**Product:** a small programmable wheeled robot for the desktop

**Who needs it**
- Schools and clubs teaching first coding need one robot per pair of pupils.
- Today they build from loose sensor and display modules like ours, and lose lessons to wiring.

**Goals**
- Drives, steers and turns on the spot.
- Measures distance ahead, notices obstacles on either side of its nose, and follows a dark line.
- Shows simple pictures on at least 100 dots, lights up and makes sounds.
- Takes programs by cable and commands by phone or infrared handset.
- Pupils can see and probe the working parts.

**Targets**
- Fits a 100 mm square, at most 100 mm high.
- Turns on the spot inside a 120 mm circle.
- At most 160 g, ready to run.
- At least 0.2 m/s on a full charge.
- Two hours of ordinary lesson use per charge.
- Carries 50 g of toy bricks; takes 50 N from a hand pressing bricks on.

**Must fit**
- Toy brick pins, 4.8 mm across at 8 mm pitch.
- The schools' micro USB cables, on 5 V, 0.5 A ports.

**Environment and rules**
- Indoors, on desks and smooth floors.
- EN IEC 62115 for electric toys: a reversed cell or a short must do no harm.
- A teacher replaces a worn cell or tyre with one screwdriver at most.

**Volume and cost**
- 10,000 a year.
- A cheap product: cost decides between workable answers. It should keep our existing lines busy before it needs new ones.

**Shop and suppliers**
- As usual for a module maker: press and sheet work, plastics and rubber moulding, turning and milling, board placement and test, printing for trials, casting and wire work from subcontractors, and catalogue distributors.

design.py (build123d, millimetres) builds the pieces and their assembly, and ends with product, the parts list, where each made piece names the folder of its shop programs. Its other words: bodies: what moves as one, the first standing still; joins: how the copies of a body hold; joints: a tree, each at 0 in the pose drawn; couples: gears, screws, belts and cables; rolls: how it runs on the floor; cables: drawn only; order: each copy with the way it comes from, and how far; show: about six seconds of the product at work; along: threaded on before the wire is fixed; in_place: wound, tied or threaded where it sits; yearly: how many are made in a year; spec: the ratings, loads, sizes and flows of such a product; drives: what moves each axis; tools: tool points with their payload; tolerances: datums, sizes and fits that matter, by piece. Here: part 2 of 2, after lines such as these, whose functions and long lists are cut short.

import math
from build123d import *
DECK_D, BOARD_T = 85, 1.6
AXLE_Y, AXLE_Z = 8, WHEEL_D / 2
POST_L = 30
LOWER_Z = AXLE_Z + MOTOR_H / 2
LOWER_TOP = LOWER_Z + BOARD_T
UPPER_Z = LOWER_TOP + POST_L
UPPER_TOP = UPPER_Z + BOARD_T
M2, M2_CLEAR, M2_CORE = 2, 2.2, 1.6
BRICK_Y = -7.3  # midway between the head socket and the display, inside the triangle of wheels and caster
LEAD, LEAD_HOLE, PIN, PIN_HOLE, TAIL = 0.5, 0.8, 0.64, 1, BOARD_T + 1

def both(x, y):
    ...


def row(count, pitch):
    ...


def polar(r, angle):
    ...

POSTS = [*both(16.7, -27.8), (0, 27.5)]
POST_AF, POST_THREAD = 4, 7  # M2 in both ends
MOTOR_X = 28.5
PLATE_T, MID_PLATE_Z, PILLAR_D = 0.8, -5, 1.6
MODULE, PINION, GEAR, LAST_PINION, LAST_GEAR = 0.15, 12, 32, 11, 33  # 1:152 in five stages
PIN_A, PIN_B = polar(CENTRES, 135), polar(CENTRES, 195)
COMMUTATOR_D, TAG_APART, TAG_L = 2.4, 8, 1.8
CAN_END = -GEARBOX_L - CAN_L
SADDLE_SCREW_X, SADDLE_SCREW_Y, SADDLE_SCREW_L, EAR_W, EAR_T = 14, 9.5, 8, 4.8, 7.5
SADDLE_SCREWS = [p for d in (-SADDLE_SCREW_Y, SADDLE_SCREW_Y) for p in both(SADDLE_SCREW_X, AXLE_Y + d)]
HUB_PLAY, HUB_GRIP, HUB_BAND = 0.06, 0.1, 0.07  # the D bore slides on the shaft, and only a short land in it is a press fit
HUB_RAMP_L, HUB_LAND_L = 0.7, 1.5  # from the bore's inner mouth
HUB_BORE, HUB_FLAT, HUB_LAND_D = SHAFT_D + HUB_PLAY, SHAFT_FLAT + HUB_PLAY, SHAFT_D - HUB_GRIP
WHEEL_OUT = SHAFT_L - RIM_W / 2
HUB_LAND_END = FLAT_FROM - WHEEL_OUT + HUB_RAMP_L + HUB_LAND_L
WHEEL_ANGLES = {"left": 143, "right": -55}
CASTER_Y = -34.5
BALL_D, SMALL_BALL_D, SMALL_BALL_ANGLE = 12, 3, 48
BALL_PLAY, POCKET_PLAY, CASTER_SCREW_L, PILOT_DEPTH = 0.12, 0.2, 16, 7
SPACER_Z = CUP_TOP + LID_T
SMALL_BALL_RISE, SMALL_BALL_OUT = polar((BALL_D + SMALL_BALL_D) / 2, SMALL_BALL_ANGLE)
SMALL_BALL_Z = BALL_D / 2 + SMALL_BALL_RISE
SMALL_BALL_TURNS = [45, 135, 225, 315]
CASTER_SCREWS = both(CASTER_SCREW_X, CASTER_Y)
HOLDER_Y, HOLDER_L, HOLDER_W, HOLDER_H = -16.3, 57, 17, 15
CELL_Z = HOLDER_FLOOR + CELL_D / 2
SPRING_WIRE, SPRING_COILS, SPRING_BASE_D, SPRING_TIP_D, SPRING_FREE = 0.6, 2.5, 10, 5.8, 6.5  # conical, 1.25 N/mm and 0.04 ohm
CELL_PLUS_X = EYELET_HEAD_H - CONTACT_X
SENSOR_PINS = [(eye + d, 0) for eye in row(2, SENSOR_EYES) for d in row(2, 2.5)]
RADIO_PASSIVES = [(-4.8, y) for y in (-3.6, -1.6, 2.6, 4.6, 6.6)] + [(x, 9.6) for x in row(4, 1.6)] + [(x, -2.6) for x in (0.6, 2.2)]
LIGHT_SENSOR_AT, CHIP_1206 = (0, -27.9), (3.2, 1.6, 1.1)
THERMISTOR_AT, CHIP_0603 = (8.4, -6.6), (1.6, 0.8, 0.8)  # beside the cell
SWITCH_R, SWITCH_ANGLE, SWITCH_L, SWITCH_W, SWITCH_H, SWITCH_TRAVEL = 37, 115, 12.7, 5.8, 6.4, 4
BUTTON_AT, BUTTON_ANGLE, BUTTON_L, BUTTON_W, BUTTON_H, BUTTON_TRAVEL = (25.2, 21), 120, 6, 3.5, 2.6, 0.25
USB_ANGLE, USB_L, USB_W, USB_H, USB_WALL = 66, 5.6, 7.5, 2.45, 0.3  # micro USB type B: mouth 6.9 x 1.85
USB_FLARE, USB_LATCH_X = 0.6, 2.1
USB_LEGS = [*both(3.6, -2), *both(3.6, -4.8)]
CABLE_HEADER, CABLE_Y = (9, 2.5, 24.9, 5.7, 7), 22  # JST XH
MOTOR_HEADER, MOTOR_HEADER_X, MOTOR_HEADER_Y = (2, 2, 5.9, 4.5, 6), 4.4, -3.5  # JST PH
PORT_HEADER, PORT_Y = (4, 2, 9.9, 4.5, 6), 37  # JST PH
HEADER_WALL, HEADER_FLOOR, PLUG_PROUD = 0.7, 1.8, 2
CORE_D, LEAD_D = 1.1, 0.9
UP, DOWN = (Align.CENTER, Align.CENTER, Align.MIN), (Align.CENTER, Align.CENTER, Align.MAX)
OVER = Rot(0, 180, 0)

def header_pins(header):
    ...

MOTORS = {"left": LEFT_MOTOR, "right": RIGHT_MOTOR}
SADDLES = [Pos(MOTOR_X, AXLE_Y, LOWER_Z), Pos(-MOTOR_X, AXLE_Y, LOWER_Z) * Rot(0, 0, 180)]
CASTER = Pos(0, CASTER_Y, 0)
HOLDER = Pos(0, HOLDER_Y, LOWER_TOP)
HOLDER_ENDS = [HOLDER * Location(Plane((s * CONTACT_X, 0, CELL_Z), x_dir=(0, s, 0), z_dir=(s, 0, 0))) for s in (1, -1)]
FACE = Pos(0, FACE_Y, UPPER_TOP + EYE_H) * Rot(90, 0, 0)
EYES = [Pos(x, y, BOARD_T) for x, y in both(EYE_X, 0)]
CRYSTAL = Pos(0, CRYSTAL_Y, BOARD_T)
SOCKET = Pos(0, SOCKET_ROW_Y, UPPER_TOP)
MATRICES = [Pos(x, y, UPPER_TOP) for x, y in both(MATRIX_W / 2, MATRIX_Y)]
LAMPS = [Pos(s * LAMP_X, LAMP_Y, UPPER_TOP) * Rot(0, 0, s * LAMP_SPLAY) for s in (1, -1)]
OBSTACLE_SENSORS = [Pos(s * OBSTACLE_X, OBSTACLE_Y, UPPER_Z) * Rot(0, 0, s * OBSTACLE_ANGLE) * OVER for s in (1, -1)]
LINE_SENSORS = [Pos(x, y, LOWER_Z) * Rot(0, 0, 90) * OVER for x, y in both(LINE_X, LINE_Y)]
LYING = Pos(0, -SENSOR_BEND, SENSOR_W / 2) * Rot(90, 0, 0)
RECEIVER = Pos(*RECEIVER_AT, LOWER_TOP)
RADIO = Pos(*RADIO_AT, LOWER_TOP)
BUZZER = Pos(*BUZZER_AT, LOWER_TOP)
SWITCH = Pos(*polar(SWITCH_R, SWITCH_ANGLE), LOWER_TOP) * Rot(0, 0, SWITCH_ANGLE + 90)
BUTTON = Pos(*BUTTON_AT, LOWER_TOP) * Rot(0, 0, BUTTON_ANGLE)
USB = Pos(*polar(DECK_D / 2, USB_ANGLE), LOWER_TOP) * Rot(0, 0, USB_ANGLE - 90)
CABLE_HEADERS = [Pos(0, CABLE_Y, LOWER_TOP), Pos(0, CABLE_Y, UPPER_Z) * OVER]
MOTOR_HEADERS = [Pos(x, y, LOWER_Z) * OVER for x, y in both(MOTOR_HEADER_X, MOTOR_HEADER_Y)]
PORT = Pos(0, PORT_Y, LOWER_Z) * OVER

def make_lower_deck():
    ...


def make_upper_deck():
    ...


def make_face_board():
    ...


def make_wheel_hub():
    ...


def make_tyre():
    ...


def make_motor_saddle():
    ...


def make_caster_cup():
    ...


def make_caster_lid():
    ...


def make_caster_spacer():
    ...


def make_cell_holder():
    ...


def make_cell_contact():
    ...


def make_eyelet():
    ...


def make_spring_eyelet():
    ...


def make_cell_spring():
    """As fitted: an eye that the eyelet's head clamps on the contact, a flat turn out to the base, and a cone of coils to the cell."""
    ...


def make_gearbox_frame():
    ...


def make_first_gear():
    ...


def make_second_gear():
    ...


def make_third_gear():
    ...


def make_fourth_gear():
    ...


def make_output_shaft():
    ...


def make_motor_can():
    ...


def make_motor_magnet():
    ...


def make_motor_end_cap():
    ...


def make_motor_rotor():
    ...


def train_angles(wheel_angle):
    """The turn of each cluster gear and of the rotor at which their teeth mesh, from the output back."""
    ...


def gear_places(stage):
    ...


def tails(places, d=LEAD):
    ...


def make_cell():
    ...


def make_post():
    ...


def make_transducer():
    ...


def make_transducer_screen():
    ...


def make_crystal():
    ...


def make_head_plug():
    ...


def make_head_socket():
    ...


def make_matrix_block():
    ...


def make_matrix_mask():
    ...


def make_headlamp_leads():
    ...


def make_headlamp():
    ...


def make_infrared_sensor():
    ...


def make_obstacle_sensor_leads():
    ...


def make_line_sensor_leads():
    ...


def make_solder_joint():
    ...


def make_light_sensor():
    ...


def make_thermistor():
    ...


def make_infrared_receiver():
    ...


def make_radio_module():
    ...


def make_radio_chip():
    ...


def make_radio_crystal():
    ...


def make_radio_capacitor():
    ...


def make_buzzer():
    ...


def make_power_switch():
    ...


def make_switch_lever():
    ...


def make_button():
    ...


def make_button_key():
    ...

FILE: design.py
def make_usb_socket():
    legs = tails(USB_LEGS)
    with BuildPart() as socket:
        for inset, length, mode in ((0, USB_L, Mode.ADD), (USB_WALL, USB_L - 1.5, Mode.SUBTRACT)):
            with BuildSketch(Plane.XZ):
                half = [(USB_W / 2 - inset - 0.8, inset), (USB_W / 2 - inset, inset + 0.8), (USB_W / 2 - inset, USB_H - inset)]
                Polygon(*half, *[(-x, z) for x, z in half[::-1]], align=None)
            extrude(amount=length, mode=mode)
        with Locations((0, -USB_L / 2 - 0.3, USB_H - 1)):
            Box(5, USB_L - 1.4, 0.6)  # tongue
        with Locations(*[(x, y, USB_H) for x, y in both(USB_LATCH_X, -2)]):  # windows for the plug's latches
            Box(0.8, 1.2, USB_WALL, align=DOWN, mode=Mode.SUBTRACT)
        with BuildSketch(Plane.YZ):  # flared lip
            Polygon((0, USB_H - USB_WALL), (USB_FLARE, USB_H), (USB_FLARE, USB_H + USB_WALL), (0, USB_H), align=None)
        extrude(amount=USB_W / 2 - 0.6, both=True)
        with Locations(*USB_LEGS):
            Box(USB_WALL, LEAD, 1, align=UP)
        add(legs)
    return socket.part


def keyed_header(header, pin):
    ways, pitch, length, depth, height = header
    pins = tails(header_pins(header), pin)
    with BuildPart() as shroud:
        Box(length, depth, height, align=UP)
        with Locations((0, 0, HEADER_FLOOR)):
            Box(length - 2 * HEADER_WALL, depth - 2 * HEADER_WALL, height, align=UP, mode=Mode.SUBTRACT)
        with Locations((0, depth / 2, HEADER_FLOOR + 1)):
            Box((ways - 1) * pitch, 2 * HEADER_WALL, height, align=UP, mode=Mode.SUBTRACT)  # keyway
        with Locations(*header_pins(header)):
            Cylinder(pin / 2, height - 1, align=UP)
        add(pins)
    return shroud.part


def keyed_plug(header, pin):
    ways, pitch, length, depth, height = header
    with BuildPart() as plug:
        with Locations((0, 0, HEADER_FLOOR)):
            Box(length - 2 * HEADER_WALL, depth - 2 * HEADER_WALL, height - HEADER_FLOOR + PLUG_PROUD, align=UP)
        chamfer(plug.edges().group_by(Axis.Z)[0], 0.3)
        with Locations((0, depth / 2 - HEADER_WALL, HEADER_FLOOR + 1.2)):
            Box((ways - 1) * pitch - 0.2, 2 * HEADER_WALL, height - HEADER_FLOOR - 1.2, align=UP)  # key
        with Locations((0, 0, height + PLUG_PROUD)):
            Box(length, depth - 2 * HEADER_WALL, 0.8, align=DOWN)  # finger rim
        with Locations(*header_pins(header)):
            Cylinder(pin / 2, height - 0.5, align=UP, mode=Mode.SUBTRACT)
    return plug.part


def make_cable_header():
    return keyed_header(CABLE_HEADER, PIN)


def make_cable_plug():
    return keyed_plug(CABLE_HEADER, PIN)


def make_motor_header():
    return keyed_header(MOTOR_HEADER, LEAD)


def make_motor_plug():
    return keyed_plug(MOTOR_HEADER, LEAD)


def make_expansion_port():
    return keyed_header(PORT_HEADER, LEAD)


def pan_screw(length, head_d, head_h, point):
    with BuildPart() as screw:
        Cylinder(head_d / 2, head_h, align=UP)
        fillet(screw.edges().sort_by(Axis.Z)[-1], head_h / 2)
        Cylinder(M2 / 2, length - point, align=DOWN)
        with Locations((0, 0, point - length)):
            Cone(max(M2 / 2 - point, 0.2), M2 / 2, point, align=DOWN)
        for turn in (0, 90):  # cross recess
            with BuildSketch(Plane.XZ.rotated((0, 0, turn))):
                Polygon((-0.3, head_h - 1.1), (0.3, head_h - 1.1), (1.1, head_h), (-1.1, head_h), align=None)
            extrude(amount=0.25, both=True, mode=Mode.SUBTRACT)
    return screw.part


def make_screw():
    return pan_screw(6, 4, 1.6, 0.24)


def make_caster_screw():
    return pan_screw(CASTER_SCREW_L, 3.8, 1.66, 1.6)


def make_saddle_screw():
    return pan_screw(SADDLE_SCREW_L, 3.8, 1.66, 1.6)


def ball(d):
    with BuildPart() as sphere:
        Sphere(d / 2)
    return sphere.part


def make_caster_ball():
    return ball(BALL_D)


def make_support_ball():
    return ball(SMALL_BALL_D)


if __name__ == "__main__":
    def copies(piece, places):
        return [place * piece for place in places]

    motors = list(MOTORS.values())
    shafts = [MOTORS[side] * Rot(0, 0, angle) for side, angle in WHEEL_ANGLES.items()]
    rotors = [MOTORS[side] * Rot(0, 0, train_angles(angle)[0]) for side, angle in WHEEL_ANGLES.items()]
    wheels = [shaft * Pos(0, 0, WHEEL_OUT) for shaft in shafts]
    eyes = [FACE * eye for eye in EYES]
    screw, sensor = make_screw(), make_infrared_sensor()
    assembly = Compound(children=[
        Pos(0, 0, LOWER_Z) * make_lower_deck(),  # Lower deck-1
        Pos(0, 0, UPPER_Z) * make_upper_deck(),  # Upper deck-1
        FACE * make_face_board(),  # Face board-1
        *copies(make_post(), [Pos(x, y, LOWER_TOP) for x, y in POSTS]),  # Post
        *copies(screw, [Pos(x, y, LOWER_Z) * OVER for x, y in POSTS] + [Pos(x, y, UPPER_TOP) for x, y in POSTS]),  # Post screw
        *copies(make_gearbox_frame(), motors),  # Gearbox frame
        *copies(make_motor_can(), motors),  # Motor can
        *copies(make_motor_magnet(), [motor * Rot(0, 0, turn) for motor in motors for turn in (0, 180)]),  # Motor magnet
        *copies(make_motor_end_cap(), motors),  # Motor end cap
        *copies(make_motor_rotor(), rotors),  # Motor rotor
        *copies(make_first_gear(), gear_places(0)),  # First gear
        *copies(make_second_gear(), gear_places(1)),  # Second gear
        *copies(make_third_gear(), gear_places(2)),  # Third gear
        *copies(make_fourth_gear(), gear_places(3)),  # Fourth gear
        *copies(make_output_shaft(), shafts),  # Output shaft
        *copies(make_motor_saddle(), SADDLES),  # Motor saddle
        *copies(make_saddle_screw(), [Pos(x, y, LOWER_TOP) for x, y in SADDLE_SCREWS]),  # Saddle screw
        *copies(make_wheel_hub(), wheels),  # Wheel hub
        *copies(make_tyre(), wheels),  # Tyre
        CASTER * make_caster_cup(),  # Caster cup-1
        CASTER * make_caster_lid(),  # Caster lid-1
        CASTER * Pos(0, 0, SPACER_Z) * make_caster_spacer(),  # Caster spacer-1
        CASTER * Pos(0, 0, BALL_D / 2) * make_caster_ball(),  # Caster ball-1
        *copies(make_support_ball(), [CASTER * Pos(*polar(SMALL_BALL_OUT, turn), SMALL_BALL_Z) for turn in SMALL_BALL_TURNS]),  # Support ball
        *copies(make_caster_screw(), [Pos(x, y, LOWER_TOP) for x, y in CASTER_SCREWS]),  # Caster screw
        HOLDER * make_cell_holder(),  # Cell holder-1
        *copies(make_cell_contact(), HOLDER_ENDS),  # Cell contact
        HOLDER_ENDS[1] * make_eyelet(),  # Eyelet-1
        HOLDER_ENDS[0] * make_spring_eyelet(),  # Spring eyelet-1
        HOLDER_ENDS[0] * make_cell_spring(),  # Cell spring-1
        HOLDER * Pos(CELL_PLUS_X, 0, CELL_Z) * Rot(0, 90, 0) * make_cell(),  # Cell-1
        *copies(make_transducer(), eyes),  # Transducer
        *copies(make_transducer_screen(), eyes),  # Transducer screen
        FACE * CRYSTAL * make_crystal(),  # Crystal-1
        FACE * make_head_plug(),  # Head plug-1
        SOCKET * make_head_socket(),  # Head socket-1
        *copies(make_matrix_block(), MATRICES),  # Matrix block
        *copies(make_matrix_mask(), MATRICES),  # Matrix mask
        *copies(make_headlamp(), LAMPS),  # Headlamp
        *copies(make_headlamp_leads(), LAMPS),  # Headlamp leads
        *copies(sensor, [place * LYING for place in OBSTACLE_SENSORS]),  # Obstacle sensor
        *copies(make_obstacle_sensor_leads(), OBSTACLE_SENSORS),  # Obstacle sensor leads
        *copies(sensor, LINE_SENSORS),  # Line sensor
        *copies(make_line_sensor_leads(), LINE_SENSORS),  # Line sensor leads
        *copies(make_solder_joint(), [place * Pos(x, y, -BOARD_T) * OVER for place in LINE_SENSORS + OBSTACLE_SENSORS for x, y in SENSOR_PINS]),  # Solder joint
        Pos(*LIGHT_SENSOR_AT, LOWER_TOP) * make_light_sensor(),  # Light sensor-1
        Pos(*THERMISTOR_AT, LOWER_TOP) * make_thermistor(),  # Thermistor-1
        RECEIVER * make_infrared_receiver(),  # Infrared receiver-1
        RADIO * make_radio_module(),  # Radio module-1
        RADIO * make_radio_chip(),  # Radio chip-1
        RADIO * make_radio_crystal(),  # Radio crystal-1
        *copies(make_radio_capacitor(), [RADIO * Pos(x, y) for x, y in RADIO_PASSIVES]),  # Radio capacitor
        BUZZER * make_buzzer(),  # Buzzer-1
        SWITCH * make_power_switch(),  # Power switch-1
        SWITCH * make_switch_lever(),  # Switch lever-1
        BUTTON * make_button(),  # Button-1
        BUTTON * make_button_key(),  # Button key-1
        USB * make_usb_socket(),  # USB socket-1
        PORT * make_expansion_port(),  # Expansion port-1
        *copies(make_cable_header(), CABLE_HEADERS),  # Cable header
        *copies(make_cable_plug(), CABLE_HEADERS),  # Cable plug
        *copies(make_motor_header(), MOTOR_HEADERS),  # Motor header
        *copies(make_motor_plug(), MOTOR_HEADERS),  # Motor plug
    ])


def made(folder, material, finish, **more):
    return {"folder": folder, "material": material, "finish": finish, **more}


def bought(name, material, finish, grams, **more):
    return {"bought": name, "material": material, "finish": finish, "grams": grams, **more}


def named(name, *numbers):
    return [f"{name}-{n}" for n in numbers]


def point(place, *at):
    return [round(v, 3) for v in (place * Pos(*at)).position]


def put(*names, way=(0, 0, 1), travel=15, **more):
    return {"put": list(names), "from": [round(v, 4) for v in way], "travel": travel, **more}


GEARMOTOR = "micro metal gear motor N20 with spur gearbox 1:150, 3 to 5 V; 100 rpm and 0.6 A stalled at 3 V"
TRANSDUCER = "ultrasonic transducer 40 kHz, 16 x 12"
MATRIX = "LED dot matrix 788AS, 8 x 8, red, row cathodes, 20 x 20"
HEADLAMP = "addressable RGB LED APA106-F8, 8 mm, diffused, 5 V 60 mA"
OBSTACLE_SENSOR = "reflective infrared sensor, diode and phototransistor in a 10 x 5.6 housing, leads bent"
LINE_SENSOR = "reflective infrared sensor, diode and phototransistor in a 10 x 5.6 housing"
BLUETOOTH = "Bluetooth 4 serial module, 13 x 26, 2 to 3.6 V, 15 mA"
SLIDE_SWITCH = "slide switch SPDT, 12.7 x 5.8, 4 mm travel, 3 A"
TACTILE_SWITCH = "push switch 6 x 3.5, surface mount, 0.7 N, 50 mA"  # lighter than the 1.2 N that would lift the nose
CELL_HOLDER = (f"battery holder 1 x AA or 14500, {HOLDER_L} x {HOLDER_W} x {HOLDER_H}, board pins, guarded plus pole, nickel-plated contacts, "
               f"conical spring of {SPRING_WIRE} nickel-plated spring steel, free length {SPRING_FREE}, 3 A")
BELOW, AHEAD, BEHIND = (0, 0, -1), (0, -1, 0), (0, 1, 0)

bodies = {"frame": [], "caster ball": ["Caster ball-1"], "switch lever": ["Switch lever-1"], "button key": ["Button key-1"]}
joints, couples, drives, joins, motor_steps, wheel_steps = [], [], [], [], [], []
for n, (side, motor) in enumerate(MOTORS.items(), 1):
    axis, outward = [1, 0, 0], (1 if side == "left" else -1, 0, 0)
    train = [(f"{side} wheel", f"Output shaft-{n}", (0, 0), 0, LAST_GEAR),
             (f"{side} fourth gear", f"Fourth gear-{n}", PIN_B, LAST_PINION, GEAR),
             (f"{side} third gear", f"Third gear-{n}", PIN_A, PINION, GEAR),
             (f"{side} second gear", f"Second gear-{n}", PIN_B, PINION, GEAR),
             (f"{side} first gear", f"First gear-{n}", PIN_A, PINION, GEAR),
             (f"{side} rotor", f"Motor rotor-{n}", (0, 0), PINION, 0)]
    for name, copy, pin, _, _ in train:
        bodies[name] = [copy]
        joints.append({"name": name, "type": "hinge", "on": "frame", "moves": name, "at": point(motor, *pin, MID_PLATE_Z), "axis": axis})
    for slow, fast in zip(train, train[1:]):
        couples.append({"follows": fast[0], "drive": slow[0], "ratio": -slow[4] / fast[3], "between": [fast[1], slow[1]]})
    bodies[f"{side} wheel"] += [f"Wheel hub-{n}", f"Tyre-{n}"]
    drives.append({"joint": f"{side} wheel", "by": [f"Motor can-{n}", f"Motor rotor-{n}"], "rated": 0.03, "peak": 0.1, "speed": 800, "brake": False})  # on a charged cell
    joins += [[f"Wheel hub-{n}", f"Output shaft-{n}", "press"],
              [f"Tyre-{n}", f"Wheel hub-{n}", "press"]]  # the tyre is stretched over the rim's bead
    unit = [f"Gearbox frame-{n}", f"Motor can-{n}", f"Motor end cap-{n}", *named("Motor magnet", 2 * n - 1, 2 * n), *[stage[1] for stage in train]]
    motor_steps += [{"group": f"{side} drive", "steps": [{"put": [f"Motor saddle-{n}"]}, put(*unit)]},
                    put(f"@{side} drive", way=BELOW), put(*named("Saddle screw", n, n + 2))]
    wheel_steps += [{"group": f"{side} wheel", "steps": [{"put": [f"Wheel hub-{n}"]}, put(f"Tyre-{n}", way=outward)]}, put(f"@{side} wheel", way=outward)]
joints += [
    {"name": "caster", "type": "ball", "on": "frame", "moves": "caster ball", "at": [0, CASTER_Y, BALL_D / 2], "axis": [0, 0, 1], "range": [-180, 180]},
    {"name": "power switch", "type": "slide", "on": "frame", "moves": "switch lever", "at": point(SWITCH, 0, 0, SWITCH_H),
     "axis": [*polar(1, SWITCH_ANGLE + 90), 0], "range": [0, SWITCH_TRAVEL], "holds_by": ["Switch lever-1", "Power switch-1"]},
    {"name": "button", "type": "slide", "on": "frame", "moves": "button key", "at": point(BUTTON, 0, 0, BUTTON_H), "axis": list(BELOW), "range": [0, BUTTON_TRAVEL]}]

soldered = {
    "Lower deck-1": ["Light sensor-1", "Thermistor-1", "Infrared receiver-1", "Radio module-1", "Buzzer-1", "Power switch-1", "Button-1", "USB socket-1", "Expansion port-1", "Cable header-1",
                     *named("Motor header", 1, 2), *named("Line sensor leads", 1, 2), *named("Cell contact", 1, 2)],
    "Upper deck-1": ["Head socket-1", "Cable header-2", *named("Matrix block", 1, 2), *named("Headlamp leads", 1, 2), *named("Obstacle sensor leads", 1, 2)],
    "Face board-1": ["Crystal-1", "Head plug-1", *named("Transducer", 1, 2)]}
joins += [[part, deck, "solder"] for deck, parts in soldered.items() for part in parts]
lower_solder, upper_solder = named("Solder joint", *range(1, 9)), named("Solder joint", *range(9, 17))
joins += [[joint, "Lower deck-1", "solder"] for joint in lower_solder] + [[joint, "Upper deck-1", "solder"] for joint in upper_solder]
joins += [["Cell-1", "Cell holder-1", "snap"]]
joins += [[f"Matrix mask-{n}", f"Matrix block-{n}", "glue"] for n in (1, 2)]  # bonded on by the block's maker
plugged = [("Head plug-1", "Head socket-1"), *[(f"{kind} plug-{n}", f"{kind} header-{n}") for kind in ("Cable", "Motor") for n in (1, 2)]]
joins += [[plug, socket, "press"] for plug, socket in plugged]  # held by their spring contacts, and pulled out by hand

# Rails: VBAT 3.0 to 4.2 V from the cell, through a 3 A fuse, a reversal FET, the DW01A protector (3.5 A) and the 3 A power switch. It feeds
#        the DRV8833 bridge (2.7 to 10.8 V, 1.5 A a side) and the step-up: 0.32 A in ordinary use with display and lamps dimmed, 1.1 A driving with everything lit,
#        2.3 A for a moment if both motors then start or are held.
#        +5V 0.8 A from the MT3608 step-up (3.5 A coil, 3 A diode), for 0.5 A at most: two RGB lamps 0.12, display behind its segment
#        resistors 0.15, buzzer 0.11, four infrared diodes 0.06, controller, USB bridge and face 0.06.
#        +3V0 0.05 A from VBAT through the XC6206, for the radio.
#        VBUS 5 V 0.5 A from the USB socket, through a resettable fuse, for the TP4056 charger alone (0.28 A, from 2 to 44 deg C by the
#        thermistor). The robot charges while it is off. Switched on to be programmed it takes 0.2 A, less than the charger gives.
#        A USBLC6 array just behind the socket clamps VBUS and both data lines against static discharge.
# Left and right motor (0.7 A stalled, no brake, no encoder): bridges A and B, which chop at 0.74 A, by a red and a black lead on a PH plug.
# A2 reads their current, so that the controller lets go of a held wheel; it ramps each wheel over 0.3 s, which keeps the nose down.
# Line sensors: LM393 to D4, A3.  Receiver: D2.  Light sensor: A1.  Cell voltage, and the button that pulls it low: A0.  All sit on the lower deck.
# Buzzer: D3, through a transistor.  Radio and USB bridge share the serial port.
# Flat cable: +5V, ground, display data and clock, lamp data, trigger, echo, left and right obstacle sensor (A6, A7).
# Face: trigger and echo through the head plug; a diode in its supply keeps it from harm if it is plugged in backward.
# Stop: the power switch cuts the cell from the bridge and the step-up, with or without the USB cable.
cables = []
plug_top = CABLE_HEADER[4] + PLUG_PROUD
low, high, middle = LOWER_TOP + plug_top, UPPER_Z - plug_top, LOWER_TOP + POST_L / 2
for k, (x, flat) in enumerate(zip(row(*CABLE_HEADER[:2]), row(CABLE_HEADER[0], 2))):
    cables.append({"d": CORE_D, "finish": "#c8505a plastic" if k % 4 == 0 else "light grey plastic", "through": [
        ["frame", [x, CABLE_Y, low], [0, 0, 1]], ["frame", [x, CABLE_Y - 5, middle - 1.2], [0, -1, 0]],
        ["frame", [flat, 2, middle - 7], [0, -1, 0]], ["frame", [flat, -5, middle], [0, 0, 1]], ["frame", [flat, 2, middle + 7], [0, 1, 0]],
        ["frame", [x, CABLE_Y - 5, middle + 1.2], [0, 1, 0]], ["frame", [x, CABLE_Y, high], [0, 0, 1]]]})
plug_end, tag_x = LOWER_Z - MOTOR_HEADER[4] - PLUG_PROUD, MOTOR_X + CAN_END - TAG_L + 0.6
for s in (1, -1):
    for d, colour in ((-1, "red plastic"), (1, "black plastic")):
        x, tag_y = s * (MOTOR_HEADER_X + d * MOTOR_HEADER[1] / 2), AXLE_Y + d * TAG_APART / 2
        cables.append({"d": LEAD_D, "finish": colour, "through": [
            ["frame", [x, MOTOR_HEADER_Y, plug_end], [0, 0, -1]], ["frame", [(x + s * tag_x) / 2, (MOTOR_HEADER_Y + tag_y) / 2, plug_end - 4.8 - d], [0, 1, 0]],
            ["frame", [s * tag_x, tag_y, AXLE_Z - 0.75], [0, 0, 1]]]})

product = {
    "name": "Two-deck programmable wheeled robot",
    "yearly": 10000,
    "pieces": {
        "Lower deck": made("lower_deck", "FR4", "white mask"),
        "Upper deck": made("upper_deck", "FR4", "white mask"),
        "Face board": made("face_board", "FR4", "white mask"),
        "Motor saddle": made("motor_saddle", "ABS", "white plastic"),
        "Wheel hub": made("wheel_hub", "acetal (POM)", "white plastic"),
        "Tyre": made("tyre", "rubber NR", "black rubber"),
        "Caster cup": made("caster_cup", "PA6", "#f2eeea plastic"),
        "Caster lid": made("caster_lid", "PA6", "#f2eeea plastic"),
        "Caster spacer": made("caster_spacer", "ABS", "black plastic"),
        "Post": bought(f"hexagon standoff M2 x {POST_L}, female-female, {POST_AF} across flats, nylon", "PA6", "#ececec plastic", 0.43, threads=[
            {"male": False, "d": M2, "pitch": 0.4, "from": [0, 0, end], "to": [0, 0, floor]} for end, floor in ((0, POST_THREAD), (POST_L, POST_L - POST_THREAD))]),
        "Post screw": {"bought": "ISO7045 M2x6", "finish": "nickel"},
        "Saddle screw": {"bought": f"TAPPING 2x{SADDLE_SCREW_L}", "finish": "nickel"},
        "Caster screw": {"bought": f"TAPPING 2x{CASTER_SCREW_L}", "finish": "nickel"},
        "Caster ball": {"bought": "BALL 12", "finish": "stainless steel"},
        "Support ball": {"bought": "BALL 3", "finish": "stainless steel"},
        "Gearbox frame": bought(GEARMOTOR, "brass", "brass", 2.4),
        "Motor can": bought(GEARMOTOR, "steel", "zinc steel", 2.3),
        "Motor magnet": bought(GEARMOTOR, "ferrite", "dark grey plastic", 0.5),
        "Motor end cap": bought(GEARMOTOR, "PA6", "black plastic", 0.3),

        "Motor rotor": bought(GEARMOTOR, "copper", "copper", 2),
        "First gear": bought(GEARMOTOR, "brass", "brass", 0.1),
        "Second gear": bought(GEARMOTOR, "steel", "steel", 0.1),
        "Third gear": bought(GEARMOTOR, "steel", "steel", 0.12),
        "Fourth gear": bought(GEARMOTOR, "steel", "steel", 0.12),
        "Output shaft": bought(GEARMOTOR, "steel", "steel", 0.9),
        "Cell": bought("lithium-ion cell 14500, 3.7 V 800 mAh", "steel", "#141414 plastic", 19),
        "Cell holder": bought(CELL_HOLDER, "PP", "black plastic", 2.4),
        "Cell contact": bought(CELL_HOLDER, "brass", "nickel", 0.12),
        "Cell spring": bought(CELL_HOLDER, "spring steel", "nickel", 0.2),
        "Eyelet": bought(CELL_HOLDER, "brass", "brass", 0.15),
        "Spring eyelet": bought(CELL_HOLDER, "brass", "brass", 0.17),
        "Transducer": bought(TRANSDUCER, "aluminium", "aluminium", 2.1),
        "Transducer screen": bought(TRANSDUCER, "PA6", "black plastic", 0.1),
        "Crystal": bought("quartz crystal HC-49S, 8 MHz", "steel", "nickel", 0.5),
        "Head plug": bought("angled board plug, 4 pins at 2.54, 1 A", "PBT", "black plastic", 0.3),
        "Head socket": bought("board socket, 2 rows of 4 at 2.54, 1 A", "PBT", "black plastic", 0.5),
        "Matrix block": bought(MATRIX, "epoxy", "#e9e5dc plastic", 3),
        "Matrix mask": bought(MATRIX, "epoxy", "black plastic", 0.1),
        "Headlamp": bought(HEADLAMP, "epoxy", "#f0f0f4 plastic", 0.6),
        "Headlamp leads": bought(HEADLAMP, "copper", "tin", 0.1),
        "Obstacle sensor": bought(OBSTACLE_SENSOR, "PC", "black plastic", 0.45),
        "Obstacle sensor leads": bought(OBSTACLE_SENSOR, "copper", "tin", 0.06),
        "Line sensor": bought(LINE_SENSOR, "PC", "black plastic", 0.45),
        "Line sensor leads": bought(LINE_SENSOR, "copper", "tin", 0.04),
        "Solder joint": bought("lead-free solder Sn99.3Cu0.7", "tin", "tin", 0.004),
        "Light sensor": bought("ambient light phototransistor, 1206, 5 V", "epoxy", "#2c4038 plastic", 0.01),
        "Thermistor": bought("NTC thermistor 10k, B 3435, 0603", "ceramic", "dark grey plastic", 0.005),
        "Infrared receiver": bought("infrared remote receiver 38 kHz, 5 mm dome, 5 V", "epoxy", "#101010 plastic", 0.3),
        "Radio module": bought(BLUETOOTH, "FR4", "#1f6b48 paint", 0.6),
        "Radio chip": bought(BLUETOOTH, "epoxy", "black plastic", 0.1),
        "Radio crystal": bought(BLUETOOTH, "steel", "nickel", 0.03),
        "Radio capacitor": bought(BLUETOOTH, "ceramic", "#b08a5a plastic", 0.002),
        "Buzzer": bought("magnetic buzzer 9 x 5.5, 5 V, 42 ohm", "PBT", "black plastic", 0.7),
        "Power switch": bought(SLIDE_SWITCH, "steel", "blackened steel", 1.2),
        "Switch lever": bought(SLIDE_SWITCH, "POM", "black plastic", 0.1),
        "Button": bought(TACTILE_SWITCH, "steel", "nickel", 0.12),
        "Button key": bought(TACTILE_SWITCH, "PA6", "white plastic", 0.01),
        "USB socket": bought("micro USB type B socket, 5 V 1.8 A", "steel", "nickel", 0.3),
        "Expansion port": bought("JST PH header, 4 ways, 2 A", "PA6", "white plastic", 0.25),
        "Cable header": bought("JST XH header, 9 ways, 3 A", "PA6", "white plastic", 0.8),
        "Cable plug": bought("JST XH plug, 9 ways, 3 A, crimped on the flat cable", "PA6", "white plastic", 0.9),
        "Motor header": bought("JST PH header, 2 ways, 2 A", "PA6", "white plastic", 0.15),
        "Motor plug": bought("JST PH plug, 2 ways, 2 A, crimped on the motor leads", "PA6", "white plastic", 0.15),
    },
    "bodies": bodies,
    "joins": joins,
    "joints": joints,
    "couples": couples,
    "drives": drives,
    "tolerances": {"Wheel hub": {"features": [
        {"at": [0, d / 2, z], "size": [-HUB_BAND / 2, HUB_BAND / 2]} for d, z in ((HUB_LAND_D, HUB_LAND_END - HUB_LAND_L / 2), (HUB_BORE, 0))]}},
    "tools": [{"on": "Upper deck-1", "at": [0, BRICK_Y, UPPER_TOP], "payload_kg": 0.05}],  # toy bricks; the load is an estimate
    "rolls": {"along": list(AHEAD), "wheels": [["left wheel", "Tyre-1"], ["right wheel", "Tyre-2"], ["caster.tilt", "Caster ball-1"]]},  # it also steers, by its wheels' difference in speed
    "cables": cables,  # the flat cable is nine cores side by side
    "order": [
        {"put": ["Lower deck-1"]},
        put("Light sensor-1", "Thermistor-1"),
        put("Radio module-1", "Radio chip-1", "Radio crystal-1", *named("Radio capacitor", *range(1, len(RADIO_PASSIVES) + 1))),
        put("Button-1", "Button key-1"),
        put("Power switch-1", "Switch lever-1"),
        put("Infrared receiver-1", "Buzzer-1", "USB socket-1", "Cable header-1"),
        put("Expansion port-1", *named("Motor header", 1, 2), way=BELOW),
        *[put(f"Line sensor-{n}", f"Line sensor leads-{n}", way=BELOW) for n in (1, 2)],
        {"put": lower_solder, "in_place": "poured"},
        put("Cell holder-1", *named("Cell contact", 1, 2), "Eyelet-1", "Spring eyelet-1", "Cell spring-1"),
        *motor_steps,
        put(*named("Motor plug", 1, 2), way=BELOW),
        *wheel_steps,
        {"group": "caster", "steps": [{"put": ["Caster cup-1"]}, put("Caster ball-1"), put(*named("Support ball", 1, 2, 3, 4)), put("Caster lid-1"), put("Caster spacer-1")]},
        put("@caster", way=BELOW),
        put(*named("Caster screw", 1, 2), travel=22),
        put(*named("Post", 1, 2, 3)),
        put(*named("Post screw", 1, 2, 3), way=BELOW),
        put("Cell-1", travel=35),
        put("Cable plug-1"),
        {"group": "upper deck", "steps": [
            {"put": ["Upper deck-1"]}, put("Head socket-1"), put("Cable header-2", way=BELOW),
            *[put(f"Matrix block-{n}", f"Matrix mask-{n}") for n in (1, 2)],
            *[put(f"Headlamp-{n}", f"Headlamp leads-{n}") for n in (1, 2)],
            *[put(f"Obstacle sensor-{n}", f"Obstacle sensor leads-{n}", way=BELOW) for n in (1, 2)],
            {"put": upper_solder, "in_place": "poured"}, put("Cable plug-2", way=BELOW)]},
        put("@upper deck", travel=25),
        put(*named("Post screw", 4, 5, 6)),
        {"group": "face", "steps": [
            {"put": ["Face board-1"]}, put("Crystal-1", way=AHEAD), *[put(f"Transducer-{n}", f"Transducer screen-{n}", way=AHEAD) for n in (1, 2)], put("Head plug-1", way=BEHIND)]},
        put("@face", travel=20)],
    "show": [
        {"move": {"power switch": SWITCH_TRAVEL}, "seconds": 0.5},
        {"light": True, "seconds": 0.5},
        {"move": {"button": BUTTON_TRAVEL}, "seconds": 0.2},
        {"move": {"button": 0}, "seconds": 0.2},
        {"move": {"roll": 160}, "seconds": 1.8},
        {"move": {"roll": -50}, "seconds": 2},
        {"move": {"roll": 0}, "seconds": 0.8}],
    "spec": {"size": [DECK_D, DECK_D, None], "grams": 140, "volts": 3.7, "watts": 1.2, "run_hours": 2,
             "loads": [{"on": "Upper deck-1", "newtons": 50, "way": list(BELOW), "at": [0, BRICK_Y, UPPER_TOP]}]},  # a hand that presses bricks on; an estimate
}
